**Visit note: school robotics kits**

The customer is a specialist maker of teaching kits and sells through dealers to schools and clubs. They need a small four-wheel-drive robot car that finds its own way round obstacles. Pupils program it, and dealers repair it with hand tools. They expect 2,000 a year.

**Driving**
- It runs indoors on hard floor and thin carpet, at 0.6 m/s or more on the flat.
- It climbs a 1 in 10 ramp with 0.3 kg of the pupils' own equipment on top.
- It can turn round inside a 350 mm maze lane.
- It keeps 8 mm clear underneath, for cables and carpet edges.

**Obstacles**
- It must notice dark furniture and glass doors, and stop short of a wall that it meets at full speed.
- It then checks anywhere from 90° left to 90° right within 2 s, and takes the clearer way.
- Faulty programs will drive it into walls and chair legs at full speed, and it has to survive that.
- Hands will catch its highest part, so allow 10 N there in any direction.

**Size**
- The storage tray allows 240 x 220 x 130 mm.
- The car weighs at most 1 kg with its cells.

**Power**
- Schools own rechargeable AA cells. The supply is 6 V nominal, and a charge should last 2 hours at an average of 5 W.
- Cells charge in the car within 20 hours, from a 12 V adapter with a 5.5 x 2.1 mm plug. They may be left on charge over a weekend.

**What it must fit**
- The controller follows the open UNO outline, holes and pin layout, with a USB type B socket, because textbooks and add-on boards assume it.
- Pupils bolt on their own sensors with 3 mm screws, on top and at both ends.
- A motor can be replaced without soldering if the spare comes with its lead.

The maker has an assembly and packing room, a circuit board line, printers, a router and a small machine shop. Regular suppliers do castings, turned parts, moulded plastics and rubber, sheet metal, wire forms, extrusions and catalogue parts.

## Design

**The turn sets the motors**

I design for 0.9 kg of car and 0.3 kg of load: 11.8 N, or 2.9 N a wheel.

The lane decides the steering. With steered front wheels at 35° lock and a 144 mm wheelbase, the outer front corner sweeps a circle of about 700 mm. Driving the left and right wheels against each other turns the car within its own diagonal, √(209² + 200²) = 289 mm. No wheel needs a steering pivot, but the tyres scrub sideways.

That scrub is the hardest duty. The contacts lie 72 mm ahead of or behind the centre and 87 mm to the side. At a friction of 0.8, each wheel must push 0.8 x 2.9 x 72/113 = 1.5 N. On a 32.5 mm radius that is 0.049 N m. With rolling resistance, the ramp needs about 1.5 N from all four wheels, or 0.012 N m each.

The common plastic gearmotor with a 1:48 gearbox stalls at 0.08 N m, gives 0.02 N m steadily and runs free at 220 rpm. With a 65 mm wheel that is 0.75 m/s. The 1:120 version has torque to spare but reaches only 0.3 m/s.

**Keeping the volts for the motors**

A turn takes about 0.6 A a motor, 2.4 A in all. Cells, springs, fuse, switch and leads have about 0.4 ohm, so 6 V sags to 5 V. A Darlington bridge would lose another 2 V. The motors would then stall near 0.04 N m, short of the 0.049 they need. I use a MOSFET bridge for each side, and the stall torque stays near 0.067 N m.

Each motor has a resettable fuse that holds 0.5 A. It has to bear a turn for a few seconds and open on a lasting stall. These two currents lie close together.

The servo gets its own 5 V supply. A step-up converter feeds the gates and the logic, so the controller keeps running when the motors pull the rail down.

**One sensor that looks round**

Infrared is weak on black furniture and unreliable on glass, so I use ultrasound. Fixed sensors with 30° beams would need six or more to cover the half circle. One ranger on a hobby servo covers it all. Ahead to left, across to right and back is 360°, which takes 1.2 s at 300°/s. The 25 g head hardly loads a servo that gives 0.13 N m steadily.

The head must be tall. Turned fully sideways, it looks across a front tyre. With the transducers 103 mm above the floor, the line to the tyre's outer edge drops by 31°, away from the middle of the beam. Mounted just above the deck, the ranger would see its own wheel.

The pan axis is 17 mm behind the front axle. Facing ahead, the transducers end 90 mm from the car's middle and the front tyres reach 104.5 mm, so a flat wall meets rubber first.

**A box round motors, cells and servo**

Two plates on pillars would need a bracket for every motor and leave the ends open. A moulded tub would need slides for its side openings and a new tool for each change of hole pattern. I choose a bolted aluminium box, 195 x 140 x 39 mm: two channel rails, a floor, a deck and two end panels.

The gearmotors lie flat against the rails, their cans toward mid-length. Their inner shaft stubs leave 81.4 mm between them, and the five-cell holder is 77 mm wide. Holder, driver board and servo follow one another along the box, with 0.75 mm between holder and driver.

The gearbox, 22.5 mm high, and the box screws fix the height. An M3 x 6 deck screw ends 2.1 mm above the gearbox. The tyres stand 7 mm beyond the box at each end.

**Sheet metal at 2,000 a year**

All plates are 5052-H32, 1.52 mm thick, laser cut and anodised, so one sheet stock serves five parts. Rails, end panels and head bracket are also folded. The holes for the box screws in the rails and end panels are drilled after folding, in a jig, so that bending errors do not shift them.

The sheet is too thin for a useful thread. Sixteen clinch nuts in the rails take the box screws. The floor's nuts and posts end flush with its underside. A tongue at each end of the floor centres an end panel and stops it at the right depth.

**Wheels on plastic shafts**

The wheel's mid-plane is 17.5 mm beyond the start of the shaft's flats. In a turn, 2.9 N of weight and 1.8 N of side force at the tyre add up to about 110 N mm. The flatted section has a modulus of about 10 mm³, so the acetal sees 11 MPa, well below its yield of about 60. But the stress reverses with every turn of the wheel, and the flats start at a notch. Fatigue there has still to be worked out.

The rims are injection moulded in ABS, 8,000 a year, with two slides for the bead grooves. They press onto the shafts with crush ribs. The tyres are moulded natural rubber, hollow, and stretch into the grooves.

**Boards and leads**

There are four FR4 boards: ranger, controller, sensor shield and motor driver. The controller keeps the UNO outline, and its USB socket opens to the left between the wheels. The shield brings the digital and analogue pins out, with ground and supply beside each.

Thirteen thin wires rise through one 36.5 x 5 mm slot between servo and controller. The ranger's four pass through a grommet in the bracket and hang in a loop, which takes up the 90° each way.

Every lead to the driver ends in a keyed plug. Charging goes through a diode and 33 ohm, which gives 0.14 A, or C/14, into full 2,000 mAh cells.

**Building and repairing it**

1. Driver and cell holder go on the floor, and two motors on each rail.
2. The rails are screwed to the floor, and the end panels slide on.
3. Cells and plugs go in, then the deck with servo, switch and charge socket.
4. Controller, shield and head follow.
5. The wheels come last, once the motor screws behind them are tight.

For service, four screws free the deck, which stands up on its rear edge. With three plugs pulled it comes away. A motor needs the deck up, its wheel off, two screws and nuts, and one plug. At the rear the cell holder comes out too, so that the motor can be drawn in clear of the rail's flanges.

**Check against the brief**

- Size: met, 209 x 200 x 115.5 mm in a tray of 240 x 220 x 130.
- Mass: met, about 0.9 kg of the 1 kg allowed: sheet metal 0.32, wheels 0.11, gearmotors 0.12, cells 0.14, the rest 0.2.
- Speed: met by calculation on hard floor. Allowing for voltage sag and load, about 0.68 m/s against 0.6. Thin carpet drags more, and its drag has to be measured before the speed there can be worked out.
- Ramp with 0.3 kg: met, 0.012 of 0.02 N m.
- Turning lane: met for size, 289 of 350 mm. The turn itself is to be tested on carpet: at a friction of 1 it takes 0.060 N m a wheel, and the sagging supply leaves about 0.064.
- Clearance: met against 8 mm, with 10.6 mm under the lowest screw heads, which stay within 21 mm of an axle, and 13 mm under the plates.
- Dark furniture and glass: to be tested.
- Stopping short: to be tested. The shorted motors brake with up to 4 x 0.08/0.0325 = 9.8 N, fading with speed. That gives 1.2 x 0.75²/9.8 = 0.07 m, and the spinning rotors may double it. The program should stop at an echo from 250 mm.
- Looking round: met, 1.2 s of movement over 90° each way, which leaves 0.8 of the 2 s for the echoes. Taking the clearer way is up to the control program, which isn't in the model yet.
- Collisions: missed for a program that keeps pushing at a wall, since a motor left stalled can overheat without opening its fuse. The blows themselves are to be tested. A chair leg between the wheels strikes the end panel.
- 10 N on the head: the bracket sees 86 MPa in its foot and holds, as 5052-H32 yields at 159 or more. Its two tapping screws in the plastic horn, and the servo's plastic output, are to be tested.
- Two hours at 5 W: met on capacity, as 5 x 1.2 V x 2 Ah = 12 Wh against 10. The 5 W average is to be tested, since frequent turns raise it.
- Supply and charging: 6 V from five AA cells, met. Charging takes about 16 hours by estimate against 20, to be tested. The weekend isn't shown: many makers of NiMH cells allow only C/20 or less for so long. Either the schools' cells are confirmed to bear C/14, or the driver needs a charge timer.
- UNO pattern and USB: met for the outline, the USB socket, all four holes and the headers, with the four extra pins of the UNO's third revision. The socket for two of these pins ends 2.3 mm from the middle of a hole, and an M3 head needs 2.8 mm, so an M2 standoff and two M2 screws hold that corner. M3 screws hold two more. The fourth hole stays free, as the barrel socket leaves only 2.2 mm beside it.
- Add-ons: met. There are hole groups in the deck and both end panels, with holes of 3.2 mm. An M3 screw measures up to 2.98 mm, and laser cutting alone varies by more than the 0.02 mm that a 3.0 mm hole would leave.
- Motor change without soldering: met, with screwdriver, hex key and spanner. How well the crushed ribs hold a refitted wheel is to be tested.

I accept some weak spots. Changing cells means lifting the deck. The toggle switch is the only stop. Without encoders the car will not hold an exact line. The rail can dip to 3.6 V when all motors reverse as the servo starts. Fuses, gate timing and step-up supply need checking on the first boards.

The plugs on shield and ranger are not keyed, and that stays open. Put on the wrong way round, the ranger's plug swaps supply and ground, so at least this one must become a keyed connector.

I don't accept that a stall below 1 A may not open every motor fuse, because a motor left stalled can get hot enough to burn. Before release the driver must be made to time each motor's current and switch its bridge off in a lasting stall, whatever the program does; current and delay have to be found by test. The delay must let the car turn round once on carpet, and longer turns there may be cut short. How the driver tells apart the two motors on a bridge, and what cuts the bridge without the controller, has still to be worked out. The model doesn't have this switch-off yet.

design.py (build123d, millimetres) builds the pieces and their assembly, and ends with product, the parts list, where each made piece names the folder of its shop programs. Its other words: bodies: what moves as one, the first standing still; joins: how the copies of a body hold; joints: a tree, each at 0 in the pose drawn; holds_by: the pair that keeps a setting, or hand, or load; couples: gears, screws, belts and cables; rolls: how it runs on the floor; cables: drawn only; order: each copy with the way it comes from, and how far; show: about six seconds of the product at work; along: threaded on before the wire is fixed; carries: the load of its use; yearly: how many are made in a year; spec: the ratings, loads, sizes and flows of such a product; drives: what moves each axis; tools: tool points with their payload. Part 1 of 3:

FILE: design.py
"""Four-wheel-drive obstacle avoidance car: aluminium box chassis, four gearmotors, a panning ultrasonic ranger.
The nose points to -y, the car's left side is +x."""
import math
from collections import namedtuple
from functools import cache

from build123d import *


# ---------------------------------------------------------------- box
SHEET = 1.52  # all plates
BEND_R = SHEET  # inside radius of every bend
BOX_L, BOX_W, BOX_H = 195, 140, 39
WHEEL_D, WHEEL_W = 65, 26
WHEELBASE, TRACK = 144, 174
AXLE_Z = WHEEL_D / 2
PANEL_PLAY = 0.3  # of the end panels over the rails, until their screws draw the flanges down
RAIL_H = BOX_H - 2 * SHEET - PANEL_PLAY
FLOOR_Z, DECK_Z = AXLE_Z - RAIL_H / 2 - SHEET, AXLE_Z + RAIL_H / 2 + SHEET  # outer faces
BEVEL_RUN, BEVEL_ANGLE = 11, 32
BEVEL_RISE = BEVEL_RUN * math.tan(math.radians(BEVEL_ANGLE))
BEVEL_LEN = math.hypot(BEVEL_RUN, BEVEL_RISE)
FACE_H = BOX_H - 2 * BEVEL_RISE
PLATE_L, SEAM = 156, 0.4  # deck and floor, and their gap to the end panels
PANEL_DEPTH = (BOX_L - PLATE_L) / 2 - SEAM
RAIL_FLANGE, RAIL_FLANGE_L = 10.5, 171
RAIL_RAMP = 2.5  # the bends run out on a slant, which leads the end panels over the flanges
TONGUE_W, TONGUE_PLAY, TONGUE_LEAD, NOTCH_DEPTH = 20, 0.3, 0.8, 2  # a tongue of the floor centres each end panel and stops it
RAIL_GAP = 0.4  # from the rail's ends to the end panels
M3, M3_CLEAR, M3_LOOSE, M3_PITCH = 3, 3.2, 3.4, 0.5  # close and medium holes of ISO 273
M2, M2_CLEAR, M2_PITCH = 2, 2.4, 0.4
CLINCH_HOLE, CLINCH_H = 4.4, 1.9  # miniature self-locking clinch nuts carry the threads of the sheet
FLUSH_NUT_HOLE, POST_D, POST_H = 4.37, 4.2, 6  # the floor's clinch nuts and posts end flush with its underside
PLATE_SCREW_Y = 54.5
SCREW_X, PANEL_SCREW_Y = 63.3, 81.8
SIDES = (1, -1)
PLATE_SCREWS = [(s * SCREW_X, t * PLATE_SCREW_Y) for s in SIDES for t in SIDES]
PANEL_SCREWS = [(s * SCREW_X, t * PANEL_SCREW_Y) for s in SIDES for t in SIDES]

# hole groups of the end panels
SPARE_D, SMALL_D = M3_CLEAR, 2.4
FLANGE_HOLES, FLANGE_PITCH = 7, 18
BEVEL_HOLES, BEVEL_PITCH = 9, 15
GROUP_X, GROUP_R, CENTRE_D, OUTER_D, BETWEEN_X = 45, 8.2, 8, 5.2, 18.5

# openings of the deck: slots as x, y, length, width
LONG_SLOTS = [(25.3, -45, 52, 4.6), (33.7, 25.5, 53, 5)]  # on both sides
CROSS_SLOTS = [(0, -8.3, 36.5, 5), (0, 51.5, 31, 4)]
TRIANGLE_TIP_Y, TRIANGLE_BASE_Y, TRIANGLE_HALF, TRIANGLE_R = 7.5, 42, 37.5, 6
SPARE_PAIRS = [(43.5, -56), (55.2, -56), (43.5, -68), (55.2, -68), (42, -73.4), (55.2, -11), (55, 60.3), (26.5, 59)]  # on both sides
SPARE_SINGLES = [(48.4, 6), (48.4, 53.8), (-42, 1), (-42, 6.4), (-42, 54), (-48, 49.5), (-26.2, 2)]
SWITCH_AT, SWITCH_HOLE = (-19.5, 72), 6.2
SOCKET_AT, SOCKET_HOLE = (16.5, 72), 8.2

# ---------------------------------------------------------------- wheel
TREAD_DEPTH, TREAD_CROWN, TREAD_BLOCKS = 0.7, 0.6, 30
BLOCK_L, BLOCK_CORNER = 5.3, 0.5
TREAD_ROWS = [(0.9, 3.3), (4.5, 7.1), (8.3, 11.7)]  # from and to across each half of the tyre
TREAD_GROOVES = [(inner[1] + outer[0]) / 2 for inner, outer in zip(TREAD_ROWS, TREAD_ROWS[1:])]
TREAD_SLANT, TREAD_KNEE = 17, TREAD_GROOVES[0]  # the cross grooves zigzag: one way through both inner rows, and back through the others
TYRE_STEP_R = 26.3
TYRE_SEAM_W, TYRE_SEAM_H = 0.6, 0.3  # the bead round the middle of the tread
TYRE_WALL = 2.2  # the tyre is hollow
TYRE_STRETCH = 0.8  # the bead grips its seat
SEAT_R, LIP_R, BARREL_R = 23.5, 24.5, 21.8
RIM_HALF, LIP_T, BEAD_W = 12.2, 1.3, 2.2
DRAFT = 1
SPOKES, SPOKE_BACK, SPOKE_FACE, SPOKE_FLAT_R, SPOKE_END_Z = 5, 5, 13, 17, 9.5
SPOKE_TIP_W, SPOKE_TAPER, SPOKE_ROOT_R = 4.8, 7.5, 7
RIM_WALL, DIMPLE_R = 1.5, 12
CUP_R, BOSS_R, BOSS_TOP = 9, 4.3, 10.7
HUB_GAP, HUB_PLAY = 0.6, 0.1  # to the rail; of the socket round the shaft
RIB_R, RIB_GRIP = 0.3, 0.2  # crush ribs in the socket, and their tightness across the shaft
WHEEL_TURNS = [-7, 10, 25, 0]

# ---------------------------------------------------------------- gearmotor (TT pattern)
CASE_W, CASE_T, CASE_WALL = 22.5, 18.8, 1.3
CASE_NOSE, CASE_BACK, CRADLE_END, LUG_X = 11.3, -26.3, -37, 14.3
MOUNT_X, MOUNT_PITCH = -20.5, 17.5
CASE_SCREWS = [(-23.4, s * 6) for s in SIDES]
PIN_X, PIN_D, PEG_D, COLLAR_D = -11.25, 2, 4, 7.4
HOOK_X, HOOK_L, HOOK_W = -30.5, 3, 5
SHAFT_D, SHAFT_FLATS, SHAFT_OUT = 5.4, 3.7, 9
RUN = 0.08  # play of a plain bearing
MODULE, SHIFT, BACKLASH = 0.5, 0.3, 0.08
PINION_Z, CROWN_Z, CROWN_PINION_Z, IDLER_Z, STEP_PINION_Z, STEP_Z = 8, 24, 9, 36, 15, 30  # teeth: 3 x 4 x 2 x 2 = 48
CROWN_RATIO, IDLER_RATIO, STEP_RATIO = CROWN_Z / PINION_Z, IDLER_Z / CROWN_PINION_Z, STEP_Z / STEP_PINION_Z
CAN_D, CAN_FLATS, CAN_END, CAP_END, CAP_BOSS_END = 20.2, 15.1, -46.3, -51.3, -53.3
CRADLE_T, STRAP_T, STRAP_W = 17.4, 0.6, 8
TAB_X, TAB_Y, TAB_TIP = -49, 5.6, -1

# ---------------------------------------------------------------- servo (standard size) and head
PAN_Y, PAN, PAN_TRAVEL = -55, 47, 90
SERVO_L, SERVO_W, SERVO_UP, SERVO_DOWN, SERVO_NOSE = 40.4, 20, 9.5, 26.7, 10.1
SERVO_MID = SERVO_L / 2 - SERVO_NOSE
EAR_L, EAR_W, EAR_T, EAR_PITCH, EAR_HOLE = 55.5, 18.5, 2.5, (10, 49.5), 4.4
SERVO_SCREWS = [(s * EAR_PITCH[0] / 2, PAN_Y + SERVO_MID + t * EAR_PITCH[1] / 2) for s in SIDES for t in SIDES]
SERVO_WINDOW, SERVO_COLLAR_TOP, SERVO_LEAD_Z = (21, 41.4), 11.3, -22.5
SPLINE_D, SPLINE_TEETH, SPLINE_TOP = 5.9, 25, 15.3
HORN_D, HORN_T, HORN_HUB_D, HORN_TOP, HORN_SCREW_X = 21, 2, 10, 16.8, 7.8
BRACKET_W, BRACKET_H, BAR_H, STEM_W = 55, 46.8, 24.6, 26
BRACKET_FRONT, FOOT_BACK = 15.5, 11  # from the pan axis
FOOT_HOLE, FOOT_SCREW_HOLE = 7, 2.4
GROMMET_Z, GROMMET_HOLE, GROMMET_BORE, GROMMET_D, GROMMET_LIP = 15, 12, 8, 16, 2
RANGER_Z = BRACKET_H - BAR_H / 2
BAR_WINDOW_D, BAR_SPARES = 14, [(8, 8.4), (-8, -8.4)]
RANGER_SPACER = 6

# ---------------------------------------------------------------- boards
BOARD_T, PITCH, PIN, STANDOFF_H, STANDOFF_D = 1.6, 2.54, 0.64, 9, 6
STANDOFF_STUD, STANDOFF_TAP = 6, 7
SOCKET_H, PIN_OUT, PIN_TAIL, PLUG_H, PIN_SEAT = 8.5, 6, 3, 14, 0.61
TERMINAL_PITCH, TERMINAL_FRONT, TERMINAL_WIRE_Z = 5.08, 4, 3.6
Leaded = namedtuple("Leaded", "x y turn pins drill lugs", defaults=[()])  # a through-hole part on its board; each lug is x, y and its hole's size along both
Series = namedtuple("Series", "pitch pin drill tail end back front seat height mated")  # sizes from the row of pins and from the board's face
XH = Series(2.5, 0.64, 1.0, 3.4, 2.45, 3.4, 2.35, 2, 7, 9.8)  # JST XH, shrouded and keyed, 3 A
VH = Series(3.96, 1.14, 1.7, 3.7, 1.95, 4.8, 3.7, 3.2, 9.4, 16.5)  # JST VH, keyed by its lock wall, 10 A


def grid(columns, rows=1):
    return [(c * PITCH, r * PITCH) for r in range(rows) for c in range(columns)]


def strip(x, y, columns, rows=1, turn=0):
    return Leaded(x, y, turn, grid(columns, rows), 1.0)


def terminal(x, y, turn):
    return Leaded(x, y, turn, [(-TERMINAL_PITCH / 2, 0), (TERMINAL_PITCH / 2, 0)], 1.3)


def row_of(family, ways):
    return [((k - (ways - 1) / 2) * family.pitch, 0) for k in range(ways)]


def keyed(family, ways, x, y, turn=0):
    return Leaded(x, y, turn, row_of(family, ways), family.drill)


RANGER_L, RANGER_W, RANGER_CORNER = 47.5, 21, 2.5
RANGER_HOLES = [(s * 21, t * 7.9) for s in SIDES for t in SIDES]
RANGER_SCREWS = RANGER_HOLES[1:3]  # two opposite corners
EYE_D, EYE_H, EYE_X, EYE_PINS = 16, 12, 11.75, [(0, 5), (0, -5)]
ANGLED_RISE = 3.9  # of the angled header's pins above the board
RANGER_PARTS = {"LS1": Leaded(-EYE_X, 0.3, 0, EYE_PINS, 1.0), "MK1": Leaded(EYE_X, 0.3, 0, EYE_PINS, 1.0), "J1": strip(-1.5 * PITCH, -8.5, 4)}

# The controller's outline, holes and headers are the Arduino UNO standard's.
UNO_OUTLINE = [(0, 0), (66.04, 0), (66.04, 2.54), (68.58, 5.08), (68.58, 37.85), (66.04, 40.39), (66.04, 51.82), (64.52, 53.34), (0, 53.34)]
UNO_HOLES = [(15.24, 50.8), (66.04, 35.56), (66.04, 7.62), (13.97, 2.54)]  # the first takes M2, as an M3 head would meet J1; the last stays free
UNO_HEADERS = {"J1": strip(23.88, 50.8, 8), "J2": strip(45.72, 50.8, 8), "J3": strip(33.02, 2.54, 6), "J4": strip(50.8, 2.54, 6)}
UNO_X, UNO_Y = 42, 52.5  # its corner on the deck; it lies turned by 180 degrees
CORNER_SCREW, *CONTROLLER_SCREWS = [(UNO_X - x, UNO_Y - y) for x, y in UNO_HOLES[:3]]
USB_PINS = [(0, -1.25), (0, 1.25), (-2, 1.25), (-2, -1.25)]  # USB type B, mouth toward -x: VBUS, D-, D+, ground
USB_LEGS = [(-4.71, s * 6.02, 2.3, 2.3) for s in SIDES]
BARREL_LUGS = [(0, 0, 1, 3), (-6, 0, 1, 3), (-3, -4.7, 3, 1)]  # DC-005: pin, sleeve, switch
CONTROLLER_PARTS = {**UNO_HEADERS, "J1": strip(18.8, 50.8, 10), "J3": strip(27.94, 2.54, 8),  # with the third revision's extra pins, which the shield leaves free
                    "J5": Leaded(8.7, 38.6, 0, USB_PINS, 1.0, USB_LEGS), "J6": Leaded(11.2, 8, 0, [], None, BARREL_LUGS),
                    "J7": strip(63.63, 30.48, 3, 2, turn=-90)}  # the ICSP header, for the boot loader

SHIELD_FROM, SHIELD_TO = (11.5, -3.5), (68.6, 54)
BUTTON_PINS = [(s * 3.25, t * 2.25) for t in SIDES for s in SIDES]
SHIELD_PARTS = {
    **UNO_HEADERS,
    "J5": strip(17.8, 31.5, 8, 3), "J6": strip(43.2, 31.5, 8, 3),  # digital ports: ground, supply and signal rows
    "J7": strip(28.5, 15.7, 6, 3),  # analogue ports
    "J8": strip(23.5, 43.2, 14, 2),  # display socket
    "J9": strip(26, -1.3, 6), "J10": strip(26, 7, 6), "J11": strip(46, 18.2, 6), "J12": strip(66, 12, 6, turn=90),  # serial buses
    "J13": strip(62, 12, 6, turn=90),  # radio socket
    "J14": terminal(18.5, 2.3, -90), "J15": strip(16.5, 9.3, 3),  # servo supply and its selector
    "SW1": Leaded(17.5, 17, 0, BUTTON_PINS, 1.0)}

DRIVER_L, DRIVER_W, DRIVER_Y = 80, 44, -1
DRIVER_HOLES = [(s * (DRIVER_L / 2 - 4), t * (DRIVER_W / 2 - 4)) for s in SIDES for t in SIDES]
DRIVER_SCREWS = [(x, DRIVER_Y + y) for x, y in DRIVER_HOLES]
CORNERS = [("front left", 1, -1), ("rear left", 1, 1), ("front right", -1, -1), ("rear right", -1, 1)]
MOTOR_SOCKETS = {f"J{n}": keyed(XH, 2, s * 35.5, t * 5, -90 * t) for n, (_, s, t) in enumerate(CORNERS, 1)}
DRIVER_PARTS = {
    **MOTOR_SOCKETS,
    "J5": keyed(VH, 2, -26, 16, 180), "J6": keyed(VH, 5, -1, 16, 180),  # battery; switch and charge socket
    "J7": keyed(XH, 6, -21, -17), "J8": keyed(XH, 3, 25.5, -17)}  # control; servo supply

# ---------------------------------------------------------------- battery (AA cells, IEC HR6)
CELLS, CELL_D, CELL_L, CELL_PITCH, BAY_D = 5, 14.3, 50.3, 15, 14.6
HOLDER_W, HOLDER_L, HOLDER_H, HOLDER_FLOOR, HOLDER_WALL, HOLDER_Y = 77, 58.5, 15, 2, 1.4, 51
CONTACT_T, CONTACT_BUTTON, LIP_RISE = 0.4, 0.6, 2.8
CELL_Z, BAY_Z = HOLDER_FLOOR + CELL_D / 2, HOLDER_FLOOR + BAY_D / 2
CELL_PLUS_Y = HOLDER_L / 2 - HOLDER_WALL - CONTACT_T - CONTACT_BUTTON
CELL_ROW = [((k - (CELLS - 1) / 2) * CELL_PITCH, (-1) ** k) for k in range(CELLS)]  # x, and the way its plus points
HOLDER_HOLES = [(s * 1.5 * CELL_PITCH, 0) for s in SIDES]  # in the ribs between the cells, so that no cell lies on a screw
HOLDER_SCREW_L, HOLDER_SCREW_Z = 4, 2.5  # its tip stays inside the floor
FLOOR_NUTS = [(x, HOLDER_Y + y) for x, y in HOLDER_HOLES]
TAG_Y, TAG_TOP = HOLDER_L / 2 - HOLDER_WALL - CONTACT_T / 2, 18
SWITCH_PIVOT, SWITCH_THROW, SWITCH_LUG_PITCH, LUG_Z = 6.9, 12.5, 4.7, -12.4

NUT_H, WASHER_T, LOCK_WASHER_T = 2.4, 0.5, 0.8
ON_FLOOR = (Align.CENTER, Align.CENTER, Align.MIN)
HANGING = (Align.CENTER, Align.CENTER, Align.MAX)


def slope(length, degrees=DRAFT):
    return length * math.tan(math.radians(degrees))


def polar(r, degrees):
    return r * math.cos(math.radians(degrees)), r * math.sin(math.radians(degrees))


def both_sides(points):
    return [(s * x, y) for x, y in points for s in SIDES]


def bent_section(outer):
    """One sheet thickness to the left of a line of outer corners, with the bend radii."""
    with BuildSketch() as section:
        with BuildLine():
            FilletPolyline(*outer, radius=BEND_R + SHEET)
            offset(amount=SHEET, side=Side.LEFT)
        make_face()
    return section.sketch


# ================================================================ sheet metal
def make_deck():
    with BuildPart() as deck:
        with BuildSketch():
            Rectangle(BOX_W, PLATE_L)
            for x, y, length, width in LONG_SLOTS:
                with Locations(*both_sides([(x, y)])):
                    SlotOverall(length, width, rotation=90, mode=Mode.SUBTRACT)
            for x, y, length, width in CROSS_SLOTS:
                with Locations((x, y)):
                    SlotOverall(length, width, mode=Mode.SUBTRACT)
            with Locations((0, PAN_Y + SERVO_MID)):
                RectangleRounded(*SERVO_WINDOW, 0.8, mode=Mode.SUBTRACT)
                with GridLocations(0, EAR_PITCH[1] + 1, 1, 2):
                    SlotOverall(6, 1.6, rotation=90, mode=Mode.SUBTRACT)
            holes = [(SERVO_SCREWS, EAR_HOLE), (PLATE_SCREWS, M3_LOOSE), (CONTROLLER_SCREWS, M3_CLEAR),
                     (both_sides(SPARE_PAIRS) + SPARE_SINGLES, SPARE_D), ([SWITCH_AT], SWITCH_HOLE), ([SOCKET_AT], SOCKET_HOLE),
                     ([CORNER_SCREW], M2_CLEAR)]
            for places, d in holes:
                with Locations(*places):
                    Circle(d / 2, mode=Mode.SUBTRACT)
        extrude(amount=SHEET)
        with BuildSketch() as opening:
            Polygon((0, TRIANGLE_TIP_Y), (TRIANGLE_HALF, TRIANGLE_BASE_Y), (-TRIANGLE_HALF, TRIANGLE_BASE_Y), align=None)
            fillet(opening.vertices(), TRIANGLE_R)
        extrude(amount=SHEET, mode=Mode.SUBTRACT)
    return deck.part


def make_floor():
    with BuildPart() as floor:
        with BuildSketch() as outline:
            Rectangle(TONGUE_W - TONGUE_PLAY, PLATE_L + 2 * (SEAM + NOTCH_DEPTH))
            chamfer(outline.vertices(), TONGUE_LEAD)
            Rectangle(BOX_W, PLATE_L)
            for places, d in ((PLATE_SCREWS, M3_LOOSE), (FLOOR_NUTS, FLUSH_NUT_HOLE), (DRIVER_SCREWS, POST_D)):
                with Locations(*places):
                    Circle(d / 2, mode=Mode.SUBTRACT)
        extrude(amount=SHEET)
    return floor.part


RAIL_NUTS = [(t * y, BOX_W / 2 - SCREW_X) for y in (PLATE_SCREW_Y, PANEL_SCREW_Y) for t in SIDES]  # along the rail, and in from its outer face


def rail_web():
    """The flat of the rail between its bends: the ends follow the end panels, and each takes a gearmotor."""
    edge, tip = RAIL_H / 2 - BEND_R - SHEET, BOX_L / 2 - SHEET - RAIL_GAP
    nose = FACE_H / 2 - SHEET + slope(RAIL_GAP, BEVEL_ANGLE)
    shoulder = RAIL_FLANGE_L / 2 + RAIL_RAMP
    axle = WHEELBASE / 2
    with BuildSketch() as web:
        Polygon((0, -edge), (shoulder, -edge), (tip, -nose), (tip, nose), (shoulder, edge), (0, edge), align=None)
        with Locations((axle, 0)):
            Circle(COLLAR_D / 2 + 0.3, mode=Mode.SUBTRACT)
            with Locations((PIN_X, 0)):
                Circle(PEG_D / 2 + 0.2, mode=Mode.SUBTRACT)
            with Locations(*[(MOUNT_X, s * MOUNT_PITCH / 2) for s in SIDES]):
                Circle(M3_LOOSE / 2, mode=Mode.SUBTRACT)
            with Locations((HOOK_X, 0)):
                RectangleRounded(HOOK_L + 1.5, HOOK_W + 1, 0.8, mode=Mode.SUBTRACT)
        mirror(about=Plane.YZ)
    return web.sketch


def rail_ramp():
    """What the slant takes off one end of one bend, and off the flange beyond it."""
    zone = BEND_R + SHEET
    with BuildPart() as scrap:
        for angle in range(0, 91, 15):
            start = (RAIL_FLANGE_L / 2 + RAIL_RAMP * (1 - angle / 90), RAIL_H / 2 - zone, zone)
            with BuildSketch(Plane(start, x_dir=(1, 0, 0), z_dir=(0, *polar(1, angle)))):
                with Locations((0, BEND_R / 2)):
                    Rectangle(2 * RAIL_RAMP, 2 * SHEET, align=(Align.MIN, Align.MIN))
        loft()
        extrude(scrap.faces().filter_by(Plane.XY).sort_by(Axis.Z)[-1], amount=RAIL_FLANGE)
    return scrap.part


def make_side_rail():
    """Outer face on z = 0, flanges toward +z."""
    zone, ramp = BEND_R + SHEET, rail_ramp()
    ramps = [end.rotate(Axis.Z, turn) for end in (ramp, ramp.mirror(Plane.YZ)) for turn in (0, 180)]
    with BuildPart() as rail:
        with BuildSketch(Plane.YZ):
            add(bent_section([(-RAIL_H / 2, RAIL_FLANGE), (-RAIL_H / 2, 0), (RAIL_H / 2, 0), (RAIL_H / 2, RAIL_FLANGE)]))
            Rectangle(RAIL_H - 2 * zone, 2 * zone, mode=Mode.SUBTRACT)
        extrude(amount=RAIL_FLANGE_L / 2 + RAIL_RAMP, both=True)
        add(ramps, mode=Mode.SUBTRACT)
        extrude(rail_web(), amount=SHEET, dir=(0, 0, 1))
        with BuildSketch(Plane.XZ):
            with Locations(*RAIL_NUTS):
                Circle(CLINCH_HOLE / 2)
        extrude(amount=RAIL_H, both=True, mode=Mode.SUBTRACT)
    return rail.part


FLANGE_HOLE_DEPTH = BOX_L / 2 - PANEL_SCREW_Y
BEVEL = Plane((0, (FACE_H + BEVEL_RISE) / 2, BEVEL_RUN / 2), x_dir=(1, 0, 0), z_dir=(0, -BEVEL_RUN, BEVEL_RISE))


def panel_face_holes():
    with BuildSketch() as holes:
        Circle(CENTRE_D / 2)
        with PolarLocations(GROUP_R, 8):
            Circle(SMALL_D / 2)
        with GridLocations(2 * BETWEEN_X, 0, 2, 1):
            Circle(SPARE_D / 2)
        with GridLocations(2 * GROUP_X, 0, 2, 1):
            Circle(OUTER_D / 2)
            with PolarLocations(GROUP_R, 4):
                Circle(SMALL_D / 2)
    return holes.sketch


def make_end_panel():
    """Outer face on z = 0, its top toward +y, flanges toward +z."""
    half = [(FACE_H / 2, 0), (BOX_H / 2, BEVEL_RUN), (BOX_H / 2, PANEL_DEPTH)]
    with BuildPart() as panel:
        with BuildSketch(Plane.YZ):
            add(bent_section([(-y, z) for y, z in reversed(half)] + half))
        extrude(amount=BOX_W / 2, both=True)
        extrude(panel_face_holes(), amount=SHEET, dir=(0, 0, 1), mode=Mode.SUBTRACT)
        with BuildSketch(BEVEL):
            with GridLocations(BEVEL_PITCH, 0, BEVEL_HOLES, 1):
                Circle(SPARE_D / 2)
        extrude(amount=SHEET, mode=Mode.SUBTRACT)
        with BuildSketch(Plane.XZ):
            with Locations((0, FLANGE_HOLE_DEPTH)):
                with GridLocations(FLANGE_PITCH, 0, FLANGE_HOLES, 1):
                    Circle(SPARE_D / 2)
        extrude(amount=-BOX_H, mode=Mode.SUBTRACT)
        with BuildSketch(Plane.XZ):
            with Locations(*both_sides([(SCREW_X, FLANGE_HOLE_DEPTH)])):
                Circle(M3_LOOSE / 2)
        extrude(amount=BOX_H, both=True, mode=Mode.SUBTRACT)
        with BuildSketch(Plane.XZ):
            with Locations((0, PANEL_DEPTH)):
                Rectangle(TONGUE_W, 2 * NOTCH_DEPTH)  # in the lower flange, for the floor's tongue
        extrude(amount=BOX_H, mode=Mode.SUBTRACT)
    return panel.part


def bracket_face():
    """The upright T above its bend; y is the height over the foot's underside."""
    zone = BEND_R + SHEET
    with BuildSketch() as face:
        with Locations((0, (zone + RANGER_Z) / 2)):
            Rectangle(STEM_W, RANGER_Z - zone)
        with Locations((0, RANGER_Z)):
            RectangleRounded(BRACKET_W, BAR_H, 0.5)
            Circle(BAR_WINDOW_D / 2, mode=Mode.SUBTRACT)  # reaches the ranger's mode switch
            with Locations(*RANGER_HOLES):
                Circle(M3_CLEAR / 2, mode=Mode.SUBTRACT)
            with Locations(*BAR_SPARES):
                Circle(SPARE_D / 2, mode=Mode.SUBTRACT)
        with Locations((0, GROMMET_Z)):
            Circle(GROMMET_HOLE / 2, mode=Mode.SUBTRACT)
    return face.sketch


def foot_holes():
    with BuildSketch() as holes:
        Circle(FOOT_HOLE / 2)
        with GridLocations(2 * HORN_SCREW_X, 0, 2, 1):
            Circle(FOOT_SCREW_HOLE / 2)
    return holes.sketch


def make_head_bracket():
    """The foot's underside on z = 0, round the pan axis; it faces -y."""
    zone = BEND_R + SHEET
    with BuildPart() as bracket:
        with BuildSketch(Plane.YZ):
            add(bent_section([(-BRACKET_FRONT, zone + 1), (-BRACKET_FRONT, 0), (FOOT_BACK, 0)]))
        extrude(amount=STEM_W / 2, both=True)
        with BuildSketch(Plane.XZ.offset(BRACKET_FRONT)):
            add(bracket_face())
        extrude(amount=-SHEET)
        extrude(foot_holes(), amount=SHEET, dir=(0, 0, 1), mode=Mode.SUBTRACT)
    return bracket.part


# ================================================================ wheel: axis z, outer side +z
HUB_END = BOX_W / 2 + HUB_GAP - TRACK / 2
SOCKET_FLOOR = BOX_W / 2 - SHEET + SHAFT_OUT - TRACK / 2
BEAD_OUT = RIM_HALF - LIP_T
BEAD_IN = BEAD_OUT - BEAD_W


def flatted(d, flats):
    with BuildSketch() as section:
        Circle(d / 2)
        Rectangle(flats, d + 1, mode=Mode.INTERSECT)
    return section.sketch


def spoke_star():
    end = BARREL_R + 0.7
    tip = SPOKE_TIP_W / 2
    valley = (tip + slope(end, SPOKE_TAPER)) / (slope(1, 180 / SPOKES) + slope(1, SPOKE_TAPER))
    one = [Vector(end, -tip), Vector(end, tip), Vector(valley, slope(valley, 180 / SPOKES))]
    with BuildSketch() as star:
        Polygon(*[p.rotate(Axis.Z, k * 360 / SPOKES) for k in range(SPOKES) for p in one], align=None)
        fillet(star.vertices().sort_by_distance((0, 0, 0))[:SPOKES], SPOKE_ROOT_R)
    return star.sketch


def spoke_pocket():
    root, tip = CUP_R + 1.2, BARREL_R - RIM_WALL
    with BuildPart() as pocket:
        with BuildSketch(Plane.XY.offset(SPOKE_BACK)) as outline:
            Polygon((root - 2, -4.2), (root + 2.5, -2.2), (tip, -1.1), (tip, 1.1), (root + 2.5, 2.2), (root - 2, 4.2), align=None)
            Circle(root, mode=Mode.SUBTRACT)
            fillet(outline.vertices(), 0.6)
        extrude(amount=5.8)
        draft(pocket.faces().filter_by(Plane.XY, reverse=True), Plane.XY.offset(SPOKE_BACK), DRAFT)
        fillet(pocket.faces().sort_by(Axis.Z)[-1].edges(), 0.4)
    return pocket.part


def make_rim():
    groove = [(SEAT_R, BEAD_IN - LIP_T), (LIP_R, BEAD_IN - LIP_T), (LIP_R, BEAD_IN), (SEAT_R, BEAD_IN), (SEAT_R, BEAD_OUT), (LIP_R, BEAD_OUT), (LIP_R, RIM_HALF)]
    cup_floor = SPOKE_BACK + RIM_WALL
    with BuildPart() as rim:
        # spokes, crowned toward the barrel and hollow from behind
        with BuildSketch(Plane.XY.offset(SPOKE_BACK - 1)):
            add(spoke_star())
        extrude(amount=SPOKE_FACE - SPOKE_BACK + 2)
        draft(rim.faces().filter_by(Plane.XY, reverse=True), Plane.XY.offset(SPOKE_BACK), DRAFT)
        with BuildSketch(Plane.XZ):
            with BuildLine():
                Polyline((SEAT_R - 0.5, SPOKE_END_Z), (SEAT_R - 0.5, SPOKE_BACK), (0, SPOKE_BACK), (0, SPOKE_FACE), (SPOKE_FLAT_R, SPOKE_FACE))
                TangentArc((SPOKE_FLAT_R, SPOKE_FACE), (SEAT_R - 0.5, SPOKE_END_Z), tangent=(1, 0))
            make_face()
        revolve(axis=Axis.Z, mode=Mode.INTERSECT)
        pocket = spoke_pocket()
        with PolarLocations(0, SPOKES):
            add(pocket, mode=Mode.SUBTRACT)
        with Locations((0, 0, SPOKE_FACE)):
            with PolarLocations(DIMPLE_R, SPOKES):
                Hole(0.5, 0.4)
        # cup round the boss
        with BuildSketch(Plane.XZ) as cup:
            Polygon((0, cup_floor), (CUP_R - 0.4, cup_floor), (CUP_R, SPOKE_FACE), (0, SPOKE_FACE), align=None)
            fillet(cup.vertices().group_by(Axis.Y)[0].sort_by(Axis.X)[-1], 2.5)
        revolve(axis=Axis.Z, mode=Mode.SUBTRACT)
        # hub and barrel
        with BuildSketch(Plane.XZ) as hub:
            Polygon((0, HUB_END), (BOSS_R - 0.2, HUB_END), (BOSS_R + 0.15, SPOKE_BACK), (BOSS_R + 0.15, cup_floor), (BOSS_R, BOSS_TOP), (0, BOSS_TOP), align=None)
            fillet(hub.vertices().group_by(Axis.Y)[-1].sort_by(Axis.X)[-1], 0.5)
            Polygon((BARREL_R, SPOKE_BACK), (BARREL_R + slope(RIM_HALF + SPOKE_BACK), -RIM_HALF), *[(r, -z) for r, z in reversed(groove)], *groove,
                    (BARREL_R + slope(RIM_HALF - SPOKE_BACK), RIM_HALF), align=None)
            fillet(hub.vertices().filter_by(lambda v: abs(v.X - SEAT_R) < 0.01), 0.45)
        revolve(axis=Axis.Z)
        fillet(rim.edges().filter_by(lambda e: e.geom_type == GeomType.CIRCLE and abs(e.radius - BOSS_R - 0.15) < 0.01), 0.6)
        # socket for the TT gearmotor's shaft, 5.4 with flats 3.7 apart
        with BuildSketch(Plane.XY.offset(HUB_END)):
            add(flatted(SHAFT_D + HUB_PLAY, SHAFT_FLATS + HUB_PLAY))
        extrude(amount=SOCKET_FLOOR - HUB_END, mode=Mode.SUBTRACT)
        chamfer(rim.faces().sort_by(Axis.Z)[0].inner_wires()[0].edges(), 0.4)
        rib_x, rib_y = ((size - RIB_GRIP) / 2 + RIB_R for size in (SHAFT_FLATS, SHAFT_D))
        with Locations(*[(x, y, SOCKET_FLOOR) for s in SIDES for x, y in ((s * rib_x, 1.2), (s * rib_x, -1.2), (0, s * rib_y))]):
            Cylinder(RIB_R, 4, align=HANGING)
            with Locations((0, 0, -4)):
                Cone(RIB_R / 3, RIB_R, 1, align=HANGING)
        with Locations((0, 0, SOCKET_FLOOR)):
            Cone(1.7, 1.4, BOSS_TOP - RIM_WALL - SOCKET_FLOOR, align=ON_FLOOR, mode=Mode.SUBTRACT)
    return rim.part


TYRE_BORE_R = SEAT_R - TYRE_STRETCH
CARCASS_R = WHEEL_D / 2 - TREAD_DEPTH


def tread_crown(r):
    """The tread's section from shoulder to shoulder. It falls away from r row by row, so that each block has a plain top"""
    stations = [TYRE_SEAM_W / 2, *TREAD_GROOVES, WHEEL_W / 2]
    return [(r - TREAD_CROWN * (2 * z / WHEEL_W) ** 2, z) for z in sorted(s * z for z in stations for s in SIDES)]


def tread_lead(across):
    """How far round the tyre a cross groove has run, at this distance from the middle."""
    return slope(TREAD_KNEE - abs(across - TREAD_KNEE), TREAD_SLANT)


def tread_pitch():
    """The six blocks of one pitch, standing on the carcass at +x. One half is the other turned round, so the tyre fits either way."""
    with BuildPart() as blocks:
        with BuildSketch(Plane.YZ.offset(CARCASS_R - 1.5)) as outlines:
            with PolarLocations(0, 2):
                for inner, outer in TREAD_ROWS:
                    Polygon(*[(tread_lead(across) + s * BLOCK_L / 2, across) for across, s in ((inner, -1), (inner, 1), (outer, 1), (outer, -1))], align=None)
            fillet(outlines.vertices(), BLOCK_CORNER)
        extrude(amount=3)
        with BuildSketch(Plane.XZ):
            Polygon(*tread_crown(WHEEL_D / 2), *[(CARCASS_R - 1.2, s * WHEEL_W / 2) for s in SIDES], align=None)
        revolve(axis=Axis.Z, mode=Mode.INTERSECT)
    return blocks.part


def tyre_section():
    half, inside = WHEEL_W / 2, CARCASS_R - TYRE_WALL
    side = [(TYRE_STEP_R + 0.5, half), (TYRE_STEP_R, BEAD_OUT), (TYRE_BORE_R, BEAD_OUT), (TYRE_BORE_R, BEAD_IN),
            (TYRE_STEP_R + 0.8, BEAD_IN), (inside - 1.2, half - TYRE_WALL), (inside - 0.4, half - TYRE_WALL), (inside, BEAD_IN)]
    with BuildSketch() as section:
        Polygon(*tread_crown(CARCASS_R), *side, *[(r, -z) for r, z in reversed(side)], align=None)
        fillet(section.vertices().filter_by(lambda v: v.X > inside and abs(v.Y) > half - 0.01), 1.2)
        fillet(section.vertices().filter_by(lambda v: abs(v.X - TYRE_STEP_R - 0.5) < 0.01), 0.8)
        with Locations((CARCASS_R, 0)):
            RectangleRounded(2 * TYRE_SEAM_H, TYRE_SEAM_W, 0.2)
    return section.sketch


def make_tyre():
    with BuildPart() as tyre:
        with BuildSketch(Plane.XZ):
            add(tyre_section())
        revolve(axis=Axis.Z)
        blocks = tread_pitch()
        with PolarLocations(0, TREAD_BLOCKS, start_angle=180 / TREAD_BLOCKS):
            add(blocks)
    return tyre.part


# ================================================================ gearmotor, bought as a unit: shaft on z, wheel side up, motor toward -x
MOTOR_Z = CASE_T / 2
CROWN_TOP, IDLER_TOP = 11.3, 14.6


def involute_gear(teeth, shift, phase=0):
    """20 degree teeth; one is centred on the angle phase."""
    pressure = math.radians(20)
    pitch_r = MODULE * teeth / 2
    base, root, tip = pitch_r * math.cos(pressure), pitch_r + MODULE * (shift - 1.25), pitch_r + MODULE * (shift + 1)
    involute = lambda r: math.tan(math.acos(base / r)) - math.acos(base / r)
    half_at_pitch = (MODULE * (math.pi / 2 + 2 * shift * math.tan(pressure)) - BACKLASH) / (2 * pitch_r)
    half = lambda r: math.degrees(half_at_pitch + involute(pitch_r) - involute(r))
    start = max(base, root + 0.1)
    flank = (start, (start + tip) / 2, tip)
    with BuildSketch() as gear:
        with BuildLine():
            for k in range(teeth):
                mid = phase + k * 360 / teeth
                rise, fall = ([polar(r, mid + way * half(r)) for r in flank] for way in (-1, 1))
                ThreePointArc(*rise)
                Line(rise[-1], fall[-1])
                ThreePointArc(*fall)
                after = mid + 360 / teeth - half(start)
                Polyline(fall[0], polar(root, mid + half(start)), polar(root, after), polar(start, after))
        make_face()
    return gear.sketch


def can_section(grow=0):
    with BuildSketch() as section:
        Circle(CAN_D / 2 + grow)
        Rectangle(2 * CAN_D, CAN_FLATS + 2 * grow, mode=Mode.INTERSECT)
    return section.sketch


def across_x(x, z=0):
    return Plane((x, 0, z), x_dir=(0, 1, 0), z_dir=(1, 0, 0))


@cache
def gearbox_case():
    middle, length = (CASE_NOSE + CASE_BACK) / 2, CASE_NOSE - CASE_BACK
    mounts = [(MOUNT_X, s * MOUNT_PITCH / 2) for s in SIDES]
    with BuildPart() as case:
        with BuildSketch() as outline:
            with Locations((middle, 0)):
                Rectangle(length, CASE_W)
            fillet(outline.vertices().group_by(Axis.X)[-1], 5)
        extrude(amount=CASE_T)
        with BuildSketch(Plane.XY.offset(CASE_WALL)) as room:
            with Locations((middle, 0)):
                Rectangle(length - 2 * CASE_WALL, CASE_W - 2 * CASE_WALL)
            fillet(room.vertices().group_by(Axis.X)[-1], 5 - CASE_WALL)
            with Locations(*mounts, *CASE_SCREWS, *[(CASE_BACK + 2.5, y) for _, y in mounts]):
                Circle(2.5, mode=Mode.SUBTRACT)
        extrude(amount=CASE_T - 2 * CASE_WALL, mode=Mode.SUBTRACT)
        # cradle of the motor, with a hook for the strap on each side
        with BuildSketch(across_x(CASE_BACK, MOTOR_Z)):
            add(can_section((CRADLE_T - CAN_FLATS) / 2))
            add(can_section(0.02), mode=Mode.SUBTRACT)
        extrude(amount=CRADLE_END - CASE_BACK)
        with Locations(*[(HOOK_X, 0, MOTOR_Z + s * (CRADLE_T / 2 + 1)) for s in SIDES]):
            Box(HOOK_L, HOOK_W, 2)
        with BuildSketch(across_x(CASE_BACK, MOTOR_Z)):
            Circle(3.12)
        extrude(amount=CASE_WALL, mode=Mode.SUBTRACT)
        # lug, collar, peg and the bosses that carry the gears
        with BuildSketch(Plane.XY.offset(MOTOR_Z)):
            with Locations((LUG_X - 0.5, 0)):
                RectangleRounded(6.4, 5.4, 0.6)
            with Locations((LUG_X, 0)):
                Circle(1.4, mode=Mode.SUBTRACT)
        extrude(amount=1.5, both=True)
        with Locations((0, 0, CASE_T)):
            Cylinder(COLLAR_D / 2, 0.8, align=ON_FLOOR)
            with Locations((PIN_X, 0)):
                Cylinder(PEG_D / 2, 1.5, align=ON_FLOOR)
        Cylinder(4, 8.4, align=ON_FLOOR)
        with Locations((PIN_X, 0)):
            Cylinder(2, 4.9, align=ON_FLOOR)
        Hole((SHAFT_D + RUN) / 2)
        with Locations((PIN_X, 0, MOTOR_Z)):
            Cylinder(PIN_D / 2, CASE_T - 1, mode=Mode.SUBTRACT)
        with Locations(*mounts):
            Hole(1.55)
        with Locations(*CASE_SCREWS):
            Cylinder(1, 15, align=ON_FLOOR, mode=Mode.SUBTRACT)
            Cylinder(1.8, 1.6, align=ON_FLOOR, mode=Mode.SUBTRACT)
    return case.part


def gearbox_half(keep):
    with BuildPart() as half:
        add(gearbox_case())
        split(bisect_by=Plane.XY.offset(MOTOR_Z), keep=keep)
    return half.part


def make_gearbox_base():
    return gearbox_half(Keep.BOTTOM)


def make_gearbox_lid():
    return gearbox_half(Keep.TOP)


def make_gearbox_screws():
    with BuildPart() as screws:
        with Locations(*[(x, y, 1.6) for x, y in CASE_SCREWS]):
            Cylinder(1.7, 1.3, align=HANGING)
            Cylinder(1, 12.5, align=ON_FLOOR)
        with Locations(*CASE_SCREWS):
            Box(2, 0.5, 2, mode=Mode.SUBTRACT)
            Box(0.5, 2, 2, mode=Mode.SUBTRACT)
    return screws.part


def make_gear_pin():
    with BuildPart() as pin:
        Cylinder(PIN_D / 2, CASE_T - 1)
    return pin.part


def make_crown_gear():
    pitch_r, pinion_r = MODULE * CROWN_Z / 2, MODULE * PINION_Z / 2
    flank = [(0.58, -pinion_r - 0.8), (0.3, -pinion_r), (0.08, -pinion_r + 0.35)]  # half width, and height from the motor's axis
    disc_top = MOTOR_Z + flank[0][1]
    with BuildPart() as tooth:
        with BuildSketch(across_x(pitch_r, MOTOR_Z)):
            Polygon(*flank, *[(-y, z) for y, z in reversed(flank)], align=None)
        extrude(amount=1)
    with BuildPart() as gear:
        with Locations((0, 0, 5)):
            Cylinder(pitch_r + 1.1, disc_top - 5, align=ON_FLOOR)
        with PolarLocations(0, CROWN_Z, start_angle=180 / CROWN_Z):
            add(tooth.part)
        with BuildSketch(Plane.XY.offset(disc_top)):
            add(involute_gear(CROWN_PINION_Z, SHIFT, 180 / CROWN_PINION_Z))
        extrude(amount=CROWN_TOP - disc_top)
        with Locations((0, 0, CROWN_TOP)):
            Cylinder(1.7, 0.8, align=ON_FLOOR)
        Hole((PIN_D + RUN) / 2)
    return gear.part


def make_idler_gear():
    with BuildPart() as gear:
        with BuildSketch(Plane.XY.offset(8.5)):
            add(involute_gear(IDLER_Z, -SHIFT, 180))
        extrude(amount=2.3)
        with BuildSketch(Plane.XY.offset(10.8)):
            add(involute_gear(STEP_PINION_Z, SHIFT, 180))
        extrude(amount=IDLER_TOP - 10.8)
        Hole((SHAFT_D + RUN) / 2)
    return gear.part


def make_second_gear():
    with BuildPart() as gear:
        with BuildSketch(Plane.XY.offset(12.2)):
            add(involute_gear(STEP_Z, -SHIFT, 180 / STEP_Z))
        extrude(amount=2.1)
        with BuildSketch(Plane.XY.offset(14.3)):
            add(involute_gear(STEP_PINION_Z, SHIFT, 180 / STEP_PINION_Z))
        extrude(amount=CASE_T - CASE_WALL - 14.4)
        Hole((PIN_D + RUN) / 2)
    return gear.part


def make_output_shaft():
    with BuildPart() as shaft:
        with BuildSketch(Plane.XY.offset(-SHAFT_OUT)):
            add(flatted(SHAFT_D, SHAFT_FLATS))
        extrude(amount=CASE_T + 2 * SHAFT_OUT)
        Cylinder(SHAFT_D / 2, CASE_T + 1, align=ON_FLOOR)
        with BuildSketch(Plane.XY.offset(IDLER_TOP + 0.1)):
            add(involute_gear(STEP_Z, -SHIFT, 180))
        extrude(amount=CASE_T - CASE_WALL - IDLER_TOP - 0.2)
    return shaft.part


def make_motor_can():
    with BuildPart() as can:
        with BuildSketch(across_x(CASE_BACK)):
            add(can_section())
        extrude(amount=CAN_END - CASE_BACK)
        with BuildSketch(across_x(CASE_BACK - 0.5)):
            add(can_section(-0.5))
        extrude(amount=CAN_END - CASE_BACK, mode=Mode.SUBTRACT)
        with BuildSketch(across_x(CASE_BACK)):
            Circle(3.1)  # front bush
        extrude(amount=1.7)
        with Locations(across_x(0)):
            Hole((PIN_D + RUN) / 2, -CAN_END)
    return can.part


def make_motor_magnets():
    with BuildPart() as magnets:
        with BuildSketch(across_x(CASE_BACK - 2.5)):
            Circle(CAN_D / 2 - 0.5)
            Circle(6.7, mode=Mode.SUBTRACT)
            Rectangle(CAN_D, 11, mode=Mode.INTERSECT)
        extrude(amount=-12)
    return magnets.part


def make_motor_cap():
    with BuildPart() as cap:
        with BuildSketch(across_x(CAN_END)):
            add(can_section())
        extrude(amount=CAP_END - CAN_END)
        with BuildSketch(across_x(CAP_END)):
            Circle(4.9)
        extrude(amount=CAP_BOSS_END - CAP_END)
        with BuildSketch(across_x(CAN_END)):
            add(can_section(-1.2))
        extrude(amount=CAP_END - CAN_END + 1.2, mode=Mode.SUBTRACT)
        with Locations(across_x(0)):
            Hole((PIN_D + RUN) / 2, 1 - CAP_BOSS_END)
        add(make_motor_brushes(), mode=Mode.SUBTRACT)
    return cap.part


@cache
def make_motor_brushes():
    """Two leaves on the commutator, each ending in its solder tab."""
    with BuildPart() as brushes:
        with BuildSketch(across_x(TAB_X)):
            Polygon((1.8, 2), (1.8, -3), (TAB_Y - 0.15, -4.3), (TAB_Y - 0.15, TAB_TIP - MOTOR_Z), (TAB_Y + 0.15, TAB_TIP - MOTOR_Z), (TAB_Y + 0.15, -4.1), (2.1, -2.8), (2.1, 2), align=None)
            mirror(about=Plane.YZ)
        extrude(amount=0.9, both=True)
    return brushes.part


ROTOR_CORE = (CASE_BACK - 4.5, 8)  # where the stack begins, and its length
PINION_FROM, PINION_L = PIN_X - 9, 4.4


def make_motor_rotor():
    with BuildPart() as rotor:
        with BuildSketch(across_x(ROTOR_CORE[0])):
            Circle(6.3)
            Circle(5.3, mode=Mode.SUBTRACT)
            with PolarLocations(6, 3, start_angle=60):
                Rectangle(3, 2, mode=Mode.SUBTRACT)
            with PolarLocations(2.8, 3):
                Rectangle(5.6, 2)
        extrude(amount=-ROTOR_CORE[1])
        with BuildSketch(across_x(ROTOR_CORE[0] + 1.6)):
            with PolarLocations(3.3, 3):
                RectangleRounded(2.8, 4.8, 0.8)  # windings
        extrude(amount=-ROTOR_CORE[1] - 3.2)
        with BuildSketch(across_x(CAP_END + 1.3)):
            Circle(1.8)  # commutator
        extrude(amount=6)
        with BuildSketch(across_x(CAP_BOSS_END - 0.5)):
            Circle(PIN_D / 2)
        extrude(amount=PINION_FROM + PINION_L - CAP_BOSS_END + 0.5)
    return rotor.part


def make_motor_pinion():
    with BuildPart() as pinion:
        with BuildSketch(across_x(PINION_FROM)):
            add(involute_gear(PINION_Z, SHIFT, -90))
            Circle(PIN_D / 2, mode=Mode.SUBTRACT)
        extrude(amount=PINION_L)
    return pinion.part


def make_motor_strap():
    front = HOOK_X + HOOK_L / 2 + 1.8
    with BuildPart() as strap:
        with Locations(((front + CAP_END - STRAP_T) / 2, 0)):
            Box(front - CAP_END + STRAP_T, STRAP_W, CRADLE_T + 2 * STRAP_T)
        with Locations((CAP_END - STRAP_T / 2, 0)):
            Box(STRAP_T, 13, 13)
        with Locations((CAP_END, 0)):
            Box(-CAP_END, 2 * STRAP_W, CRADLE_T, align=(Align.MIN, Align.CENTER, Align.CENTER), mode=Mode.SUBTRACT)
        with Locations((HOOK_X, 0)):
            Box(HOOK_L, HOOK_W + 0.2, CASE_T + 1, mode=Mode.SUBTRACT)
        with Locations(across_x(CAP_END)):
            Hole(5, 2)
    return strap.part


# ================================================================ servo, bought as a unit: ears on z = 0, output on the z axis
def spline_section():
    with BuildSketch() as spline:
        Polygon(*[polar(SPLINE_D / 2 - 0.3 * (k % 2), k * 180 / SPLINE_TEETH) for k in range(2 * SPLINE_TEETH)], align=None)
    return spline.sketch


def make_servo_case():
    # a bought unit: motor, gears, potentiometer and board are inside
    nose, tail = -SERVO_NOSE, SERVO_L - SERVO_NOSE
    with BuildPart() as case:
        with BuildSketch(Plane.YZ):
            Polygon((nose, -SERVO_DOWN), (tail, -SERVO_DOWN), (tail, SERVO_UP - 4.5), (tail - 6.5, SERVO_UP), (nose + 2, SERVO_UP), (nose, SERVO_UP - 2.2), align=None)
        extrude(amount=SERVO_W / 2, both=True)
        chamfer(case.edges().filter_by(Axis.Y).group_by(Axis.Z)[-1], 1.2)
        fillet(case.edges().filter_by(Axis.Z), 0.8)
        for z in (-3, 5 - SERVO_DOWN - 2.5):  # seams of lid and bottom
            with BuildSketch(Plane.XY.offset(z)):
                with Locations((0, SERVO_MID)):
                    Rectangle(SERVO_W + 1, SERVO_L + 1)
                    RectangleRounded(SERVO_W - 0.5, SERVO_L - 0.5, 0.8, mode=Mode.SUBTRACT)
            extrude(amount=0.25, mode=Mode.SUBTRACT)
        # ears, open toward their ends, and a gusset on each
        with BuildSketch():
            with Locations((0, SERVO_MID)):
                RectangleRounded(EAR_W, EAR_L, 1)
                with GridLocations(*EAR_PITCH, 2, 2):
                    Circle(EAR_HOLE / 2 - 0.2, mode=Mode.SUBTRACT)
                with GridLocations(EAR_PITCH[0], EAR_L, 2, 2):
                    Rectangle(1.4, 4, mode=Mode.SUBTRACT)
        extrude(amount=EAR_T)
        with BuildSketch(Plane.YZ):
            Polygon((nose - 6.5, EAR_T), (tail + 6.5, EAR_T), (tail, EAR_T + 2), (nose, EAR_T + 2), align=None)
        extrude(amount=0.7, both=True)
        # collar of the output, and the raised cover of the gears
        with Locations((0, 0, SERVO_UP)):
            Cone(8, 6, SERVO_COLLAR_TOP - SERVO_UP, align=ON_FLOOR)
        with BuildSketch(Plane.XY.offset(SERVO_UP)):
            with Locations((0, 13.5)):
                RectangleRounded(15, 19, 3)
        extrude(amount=1, taper=20)
        with Locations((0, 0, SERVO_COLLAR_TOP)):
            Hole((SPLINE_D + RUN) / 2, 5)
        with Locations((0, nose, SERVO_LEAD_Z)):
            Box(5, 4, 2, mode=Mode.SUBTRACT)  # mouth of the lead
    return case.part


def make_servo_output():
    with BuildPart() as output:
        with Locations((0, 0, SERVO_COLLAR_TOP - 5)):
            Cylinder(SPLINE_D / 2, 5.2, align=ON_FLOOR)
        with BuildSketch(Plane.XY.offset(SERVO_COLLAR_TOP + 0.2)):
            add(spline_section())
        extrude(amount=SPLINE_TOP - SERVO_COLLAR_TOP - 0.2)
        with Locations((0, 0, SPLINE_TOP)):
            Hole(M3 / 2, 7)
    return output.part


def make_servo_horn():
    low = SERVO_COLLAR_TOP + 0.3
    with BuildPart() as horn:
        with Locations((0, 0, HORN_TOP)):
            Cylinder(HORN_D / 2, HORN_T, align=HANGING)
            Cylinder(HORN_HUB_D / 2, HORN_TOP - low, align=HANGING)
            Hole(M3_CLEAR / 2)
            with PolarLocations(HORN_SCREW_X, 4):
                Hole(0.85)
        with BuildSketch(Plane.XY.offset(low)):
            add(spline_section())
        extrude(amount=SPLINE_TOP - low, mode=Mode.SUBTRACT)
    return horn.part


# ================================================================ bare boards
def on_board(part, z=BOARD_T):
    return Pos(part.x, part.y, z) * Rot(0, 0, part.turn)


def pin_holes(part):
    """Place and size along x and y of each hole, the pins first."""
    return [((on_board(part, 0) * Pos(x, y)).position, *size) for x, y, *size in [*[(*pin, part.drill, part.drill) for pin in part.pins], *part.lugs]]

def bare_board(outline, holes, parts):
    with BuildPart() as board:
        with BuildSketch():
            add(outline)
            with Locations(*holes):
                Circle(M3_CLEAR / 2, mode=Mode.SUBTRACT)
            for part in parts.values():
                holes = pin_holes(part)
                for size in dict.fromkeys(hole[1:] for hole in holes):
                    with Locations(*[hole[0] for hole in holes if hole[1:] == size]):
                        if size[0] == size[1]:
                            Circle(size[0] / 2, mode=Mode.SUBTRACT)
                        else:
                            SlotOverall(max(size), min(size), rotation=90 * (size[1] > size[0]), mode=Mode.SUBTRACT)
        extrude(amount=BOARD_T)
    return board.part


def make_ranger_board():
    return bare_board(RectangleRounded(RANGER_L, RANGER_W, RANGER_CORNER), RANGER_HOLES, RANGER_PARTS)


def make_controller_board():
    return bare_board(Polygon(*UNO_OUTLINE, align=None), UNO_HOLES, CONTROLLER_PARTS)


def make_shield_board():
    (x0, y0), (x1, y1) = SHIELD_FROM, SHIELD_TO
    return bare_board(Pos((x0 + x1) / 2, (y0 + y1) / 2) * RectangleRounded(x1 - x0, y1 - y0, 1), UNO_HOLES[:1], SHIELD_PARTS)


def make_driver_board():
    return bare_board(RectangleRounded(DRIVER_L, DRIVER_W, 2), DRIVER_HOLES, DRIVER_PARTS)


# ================================================================ bought parts of the boards: the board's face is z = 0
def header_pins(columns, rows=1):
    with BuildPart() as pins:
        with Locations(*[(x, y, -PIN_TAIL) for x, y in grid(columns, rows)]):
            Box(PIN, PIN, PIN_TAIL + PITCH + PIN_OUT, align=ON_FLOOR)
    return pins.part


def strip_body(columns, rows, height):
    with BuildPart() as body:
        with Locations(((columns - 1) * PITCH / 2, (rows - 1) * PITCH / 2)):
            Box(columns * PITCH - 0.04, rows * PITCH - 0.04, height, align=ON_FLOOR)
    return body.part


def header_bar(columns, rows=1):
    with BuildPart() as bar:
        add(strip_body(columns, rows, PITCH))
        with Locations(*grid(columns, rows)):
            Box(PIN_SEAT, PIN_SEAT, 3 * PITCH, mode=Mode.SUBTRACT)
    return bar.part


def pin_socket(columns, rows=1):
    with BuildPart() as socket:
        add(strip_body(columns, rows, SOCKET_H))
        with Locations(*grid(columns, rows)):
            Box(0.6, 0.3, PIN_TAIL, align=HANGING)
            with Locations((0, 0, SOCKET_H)):
                Box(PIN_SEAT, PIN_SEAT, PIN_OUT + 0.5, align=HANGING, mode=Mode.SUBTRACT)
                Box(1.4, 1.4, 0.6, align=HANGING, mode=Mode.SUBTRACT)
    return socket.part


def plug(ways):
    """Crimp housing for 2.54 mm headers: pins enter at z = 0, wires at the top."""
    with BuildPart() as housing:
        add(strip_body(ways, 1, PLUG_H))
        with Locations(*grid(ways)):
            Box(PIN_SEAT, PIN_SEAT, PIN_OUT + 0.5, align=ON_FLOOR, mode=Mode.SUBTRACT)
            with Locations((0, 0, PLUG_H)):
                Box(1.8, 1.8, 4, align=HANGING, mode=Mode.SUBTRACT)
            with Locations((0, PITCH / 2, 6)):
                Box(1.4, 0.8, 3, mode=Mode.SUBTRACT)  # latch of the contact
    return housing.part


def row_length(family, ways):
    return (ways - 1) * family.pitch + 2 * family.end


def keyed_pins(family, ways):
    with BuildPart() as pins:
        with Locations(*[(x, y, -family.tail) for x, y in row_of(family, ways)]):
            Box(family.pin, family.pin, family.tail + family.height - 0.5, align=ON_FLOOR)
        chamfer(pins.edges().group_by(Axis.Z)[-1], 0.15)
    return pins.part


def keyed_contacts(family, ways):
    """The room in a plug for the pins below and the crimped wires above."""
    with BuildPart() as room:
        with Locations(*[(x, y, family.seat) for x, y in row_of(family, ways)]):
            Box(family.pin - CONTACT_GRIP, family.pin - CONTACT_GRIP, family.height - family.seat, align=ON_FLOOR)
            with Locations((0, 0, family.mated - family.seat)):
                Box(family.pitch - 0.6, family.pitch - 0.6, 2.5, align=HANGING)
    return room.part


CONTACT_GRIP, PLUG_PLAY, SHROUD_WALL, KEY_W, LOCK_WALL = 0.03, 0.1, 0.75, 0.8, 1.4


def xh_outline(ways, inset):
    """The shroud's outline, drawn in by inset."""
    with BuildSketch() as outline:
        with Locations((0, (XH.front - XH.back) / 2)):
            Rectangle(row_length(XH, ways) - 2 * inset, XH.front + XH.back - 2 * inset)
    return outline.sketch


def xh_keys(ways, width):
    """Two ribs on the plug's front, which run in slots of the shroud."""
    with BuildSketch() as keys:
        with Locations(*[(s * (ways - 1) * XH.pitch / 2, XH.front) for s in SIDES]):
            Rectangle(width, 2 * SHROUD_WALL, align=(Align.CENTER, Align.MAX))
    return keys.sketch


def xh_header(ways):
    with BuildPart() as shroud:
        extrude(xh_outline(ways, 0), amount=XH.height, dir=(0, 0, 1))
        with BuildSketch(Plane.XY.offset(XH.seat)):
            add(xh_outline(ways, SHROUD_WALL))
            add(xh_keys(ways, KEY_W + 2 * PLUG_PLAY))
        extrude(amount=XH.height, mode=Mode.SUBTRACT)
        add(keyed_pins(XH, ways))
    return shroud.part


def xh_plug(ways):
    with BuildPart() as housing:
        with BuildSketch(Plane.XY.offset(XH.seat)):
            add(xh_outline(ways, SHROUD_WALL + PLUG_PLAY))
            add(xh_keys(ways, KEY_W))
        extrude(amount=XH.mated - XH.seat)
        chamfer(housing.edges().group_by(Axis.Z)[0], 0.3)
        with BuildSketch(Plane.XY.offset(XH.mated)):
            add(xh_outline(ways, PLUG_PLAY))  # the rim that it is pulled by
        extrude(amount=-0.8)
        add(keyed_contacts(XH, ways), mode=Mode.SUBTRACT)
    return housing.part


def vh_header(ways):
    length, wall = row_length(VH, ways), VH.front - LOCK_WALL
    with BuildPart() as wafer:
        with BuildSketch(Plane.YZ):
            Polygon((-VH.back, 0), (VH.front, 0), (VH.front, VH.height - 1), (VH.front - 0.6, VH.height), (wall + 0.4, VH.height), (wall, VH.height - 0.4),
                    (wall, VH.seat), (-VH.back, VH.seat), align=None)
        extrude(amount=length / 2, both=True)
        add(keyed_pins(VH, ways))
    return wafer.part


def vh_plug(ways):
    """Its latch hangs over the lock wall; the barb is left off"""
    face, latch = VH.front - LOCK_WALL - PLUG_PLAY, VH.front + PLUG_PLAY
    with BuildPart() as housing:
        with Locations((0, face, VH.seat)):
            Box(row_length(VH, ways), face + VH.back, VH.mated - VH.seat, align=(Align.CENTER, Align.MAX, Align.MIN))
        chamfer(housing.edges().group_by(Axis.Z)[0], 0.4)
        with Locations((0, face, VH.height + 0.6)):
            Box(VH.pitch, latch - face, 1.2, align=(Align.CENTER, Align.MIN, Align.MIN))
        with Locations((0, latch, VH.mated - 1)):
            Box(VH.pitch, 1.2, VH.height, align=(Align.CENTER, Align.MIN, Align.MAX))
        add(keyed_contacts(VH, ways), mode=Mode.SUBTRACT)
    return housing.part


def make_jumper():
    with BuildPart() as jumper:
        add(strip_body(2, 1, PIN_OUT + 1))
        with Locations(*grid(2)):
            Box(PIN_SEAT, PIN_SEAT, PIN_OUT + 0.4, align=ON_FLOOR, mode=Mode.SUBTRACT)
        with Locations((PITCH / 2, 0, PIN_OUT + 1)):
            Box(1.4, 1.4, 1, mode=Mode.SUBTRACT)
    return jumper.part


def make_angled_pin():
    with BuildPart() as pin:
        with Locations((0, 0, -PIN_TAIL)):
            Box(PIN, PIN, PIN_TAIL + ANGLED_RISE + PIN / 2, align=ON_FLOOR)
        with Locations((0, 0, ANGLED_RISE)):
            Box(PIN, PITCH / 2 + PIN_OUT, PIN, align=(Align.CENTER, Align.MAX, Align.CENTER))
    return pin.part
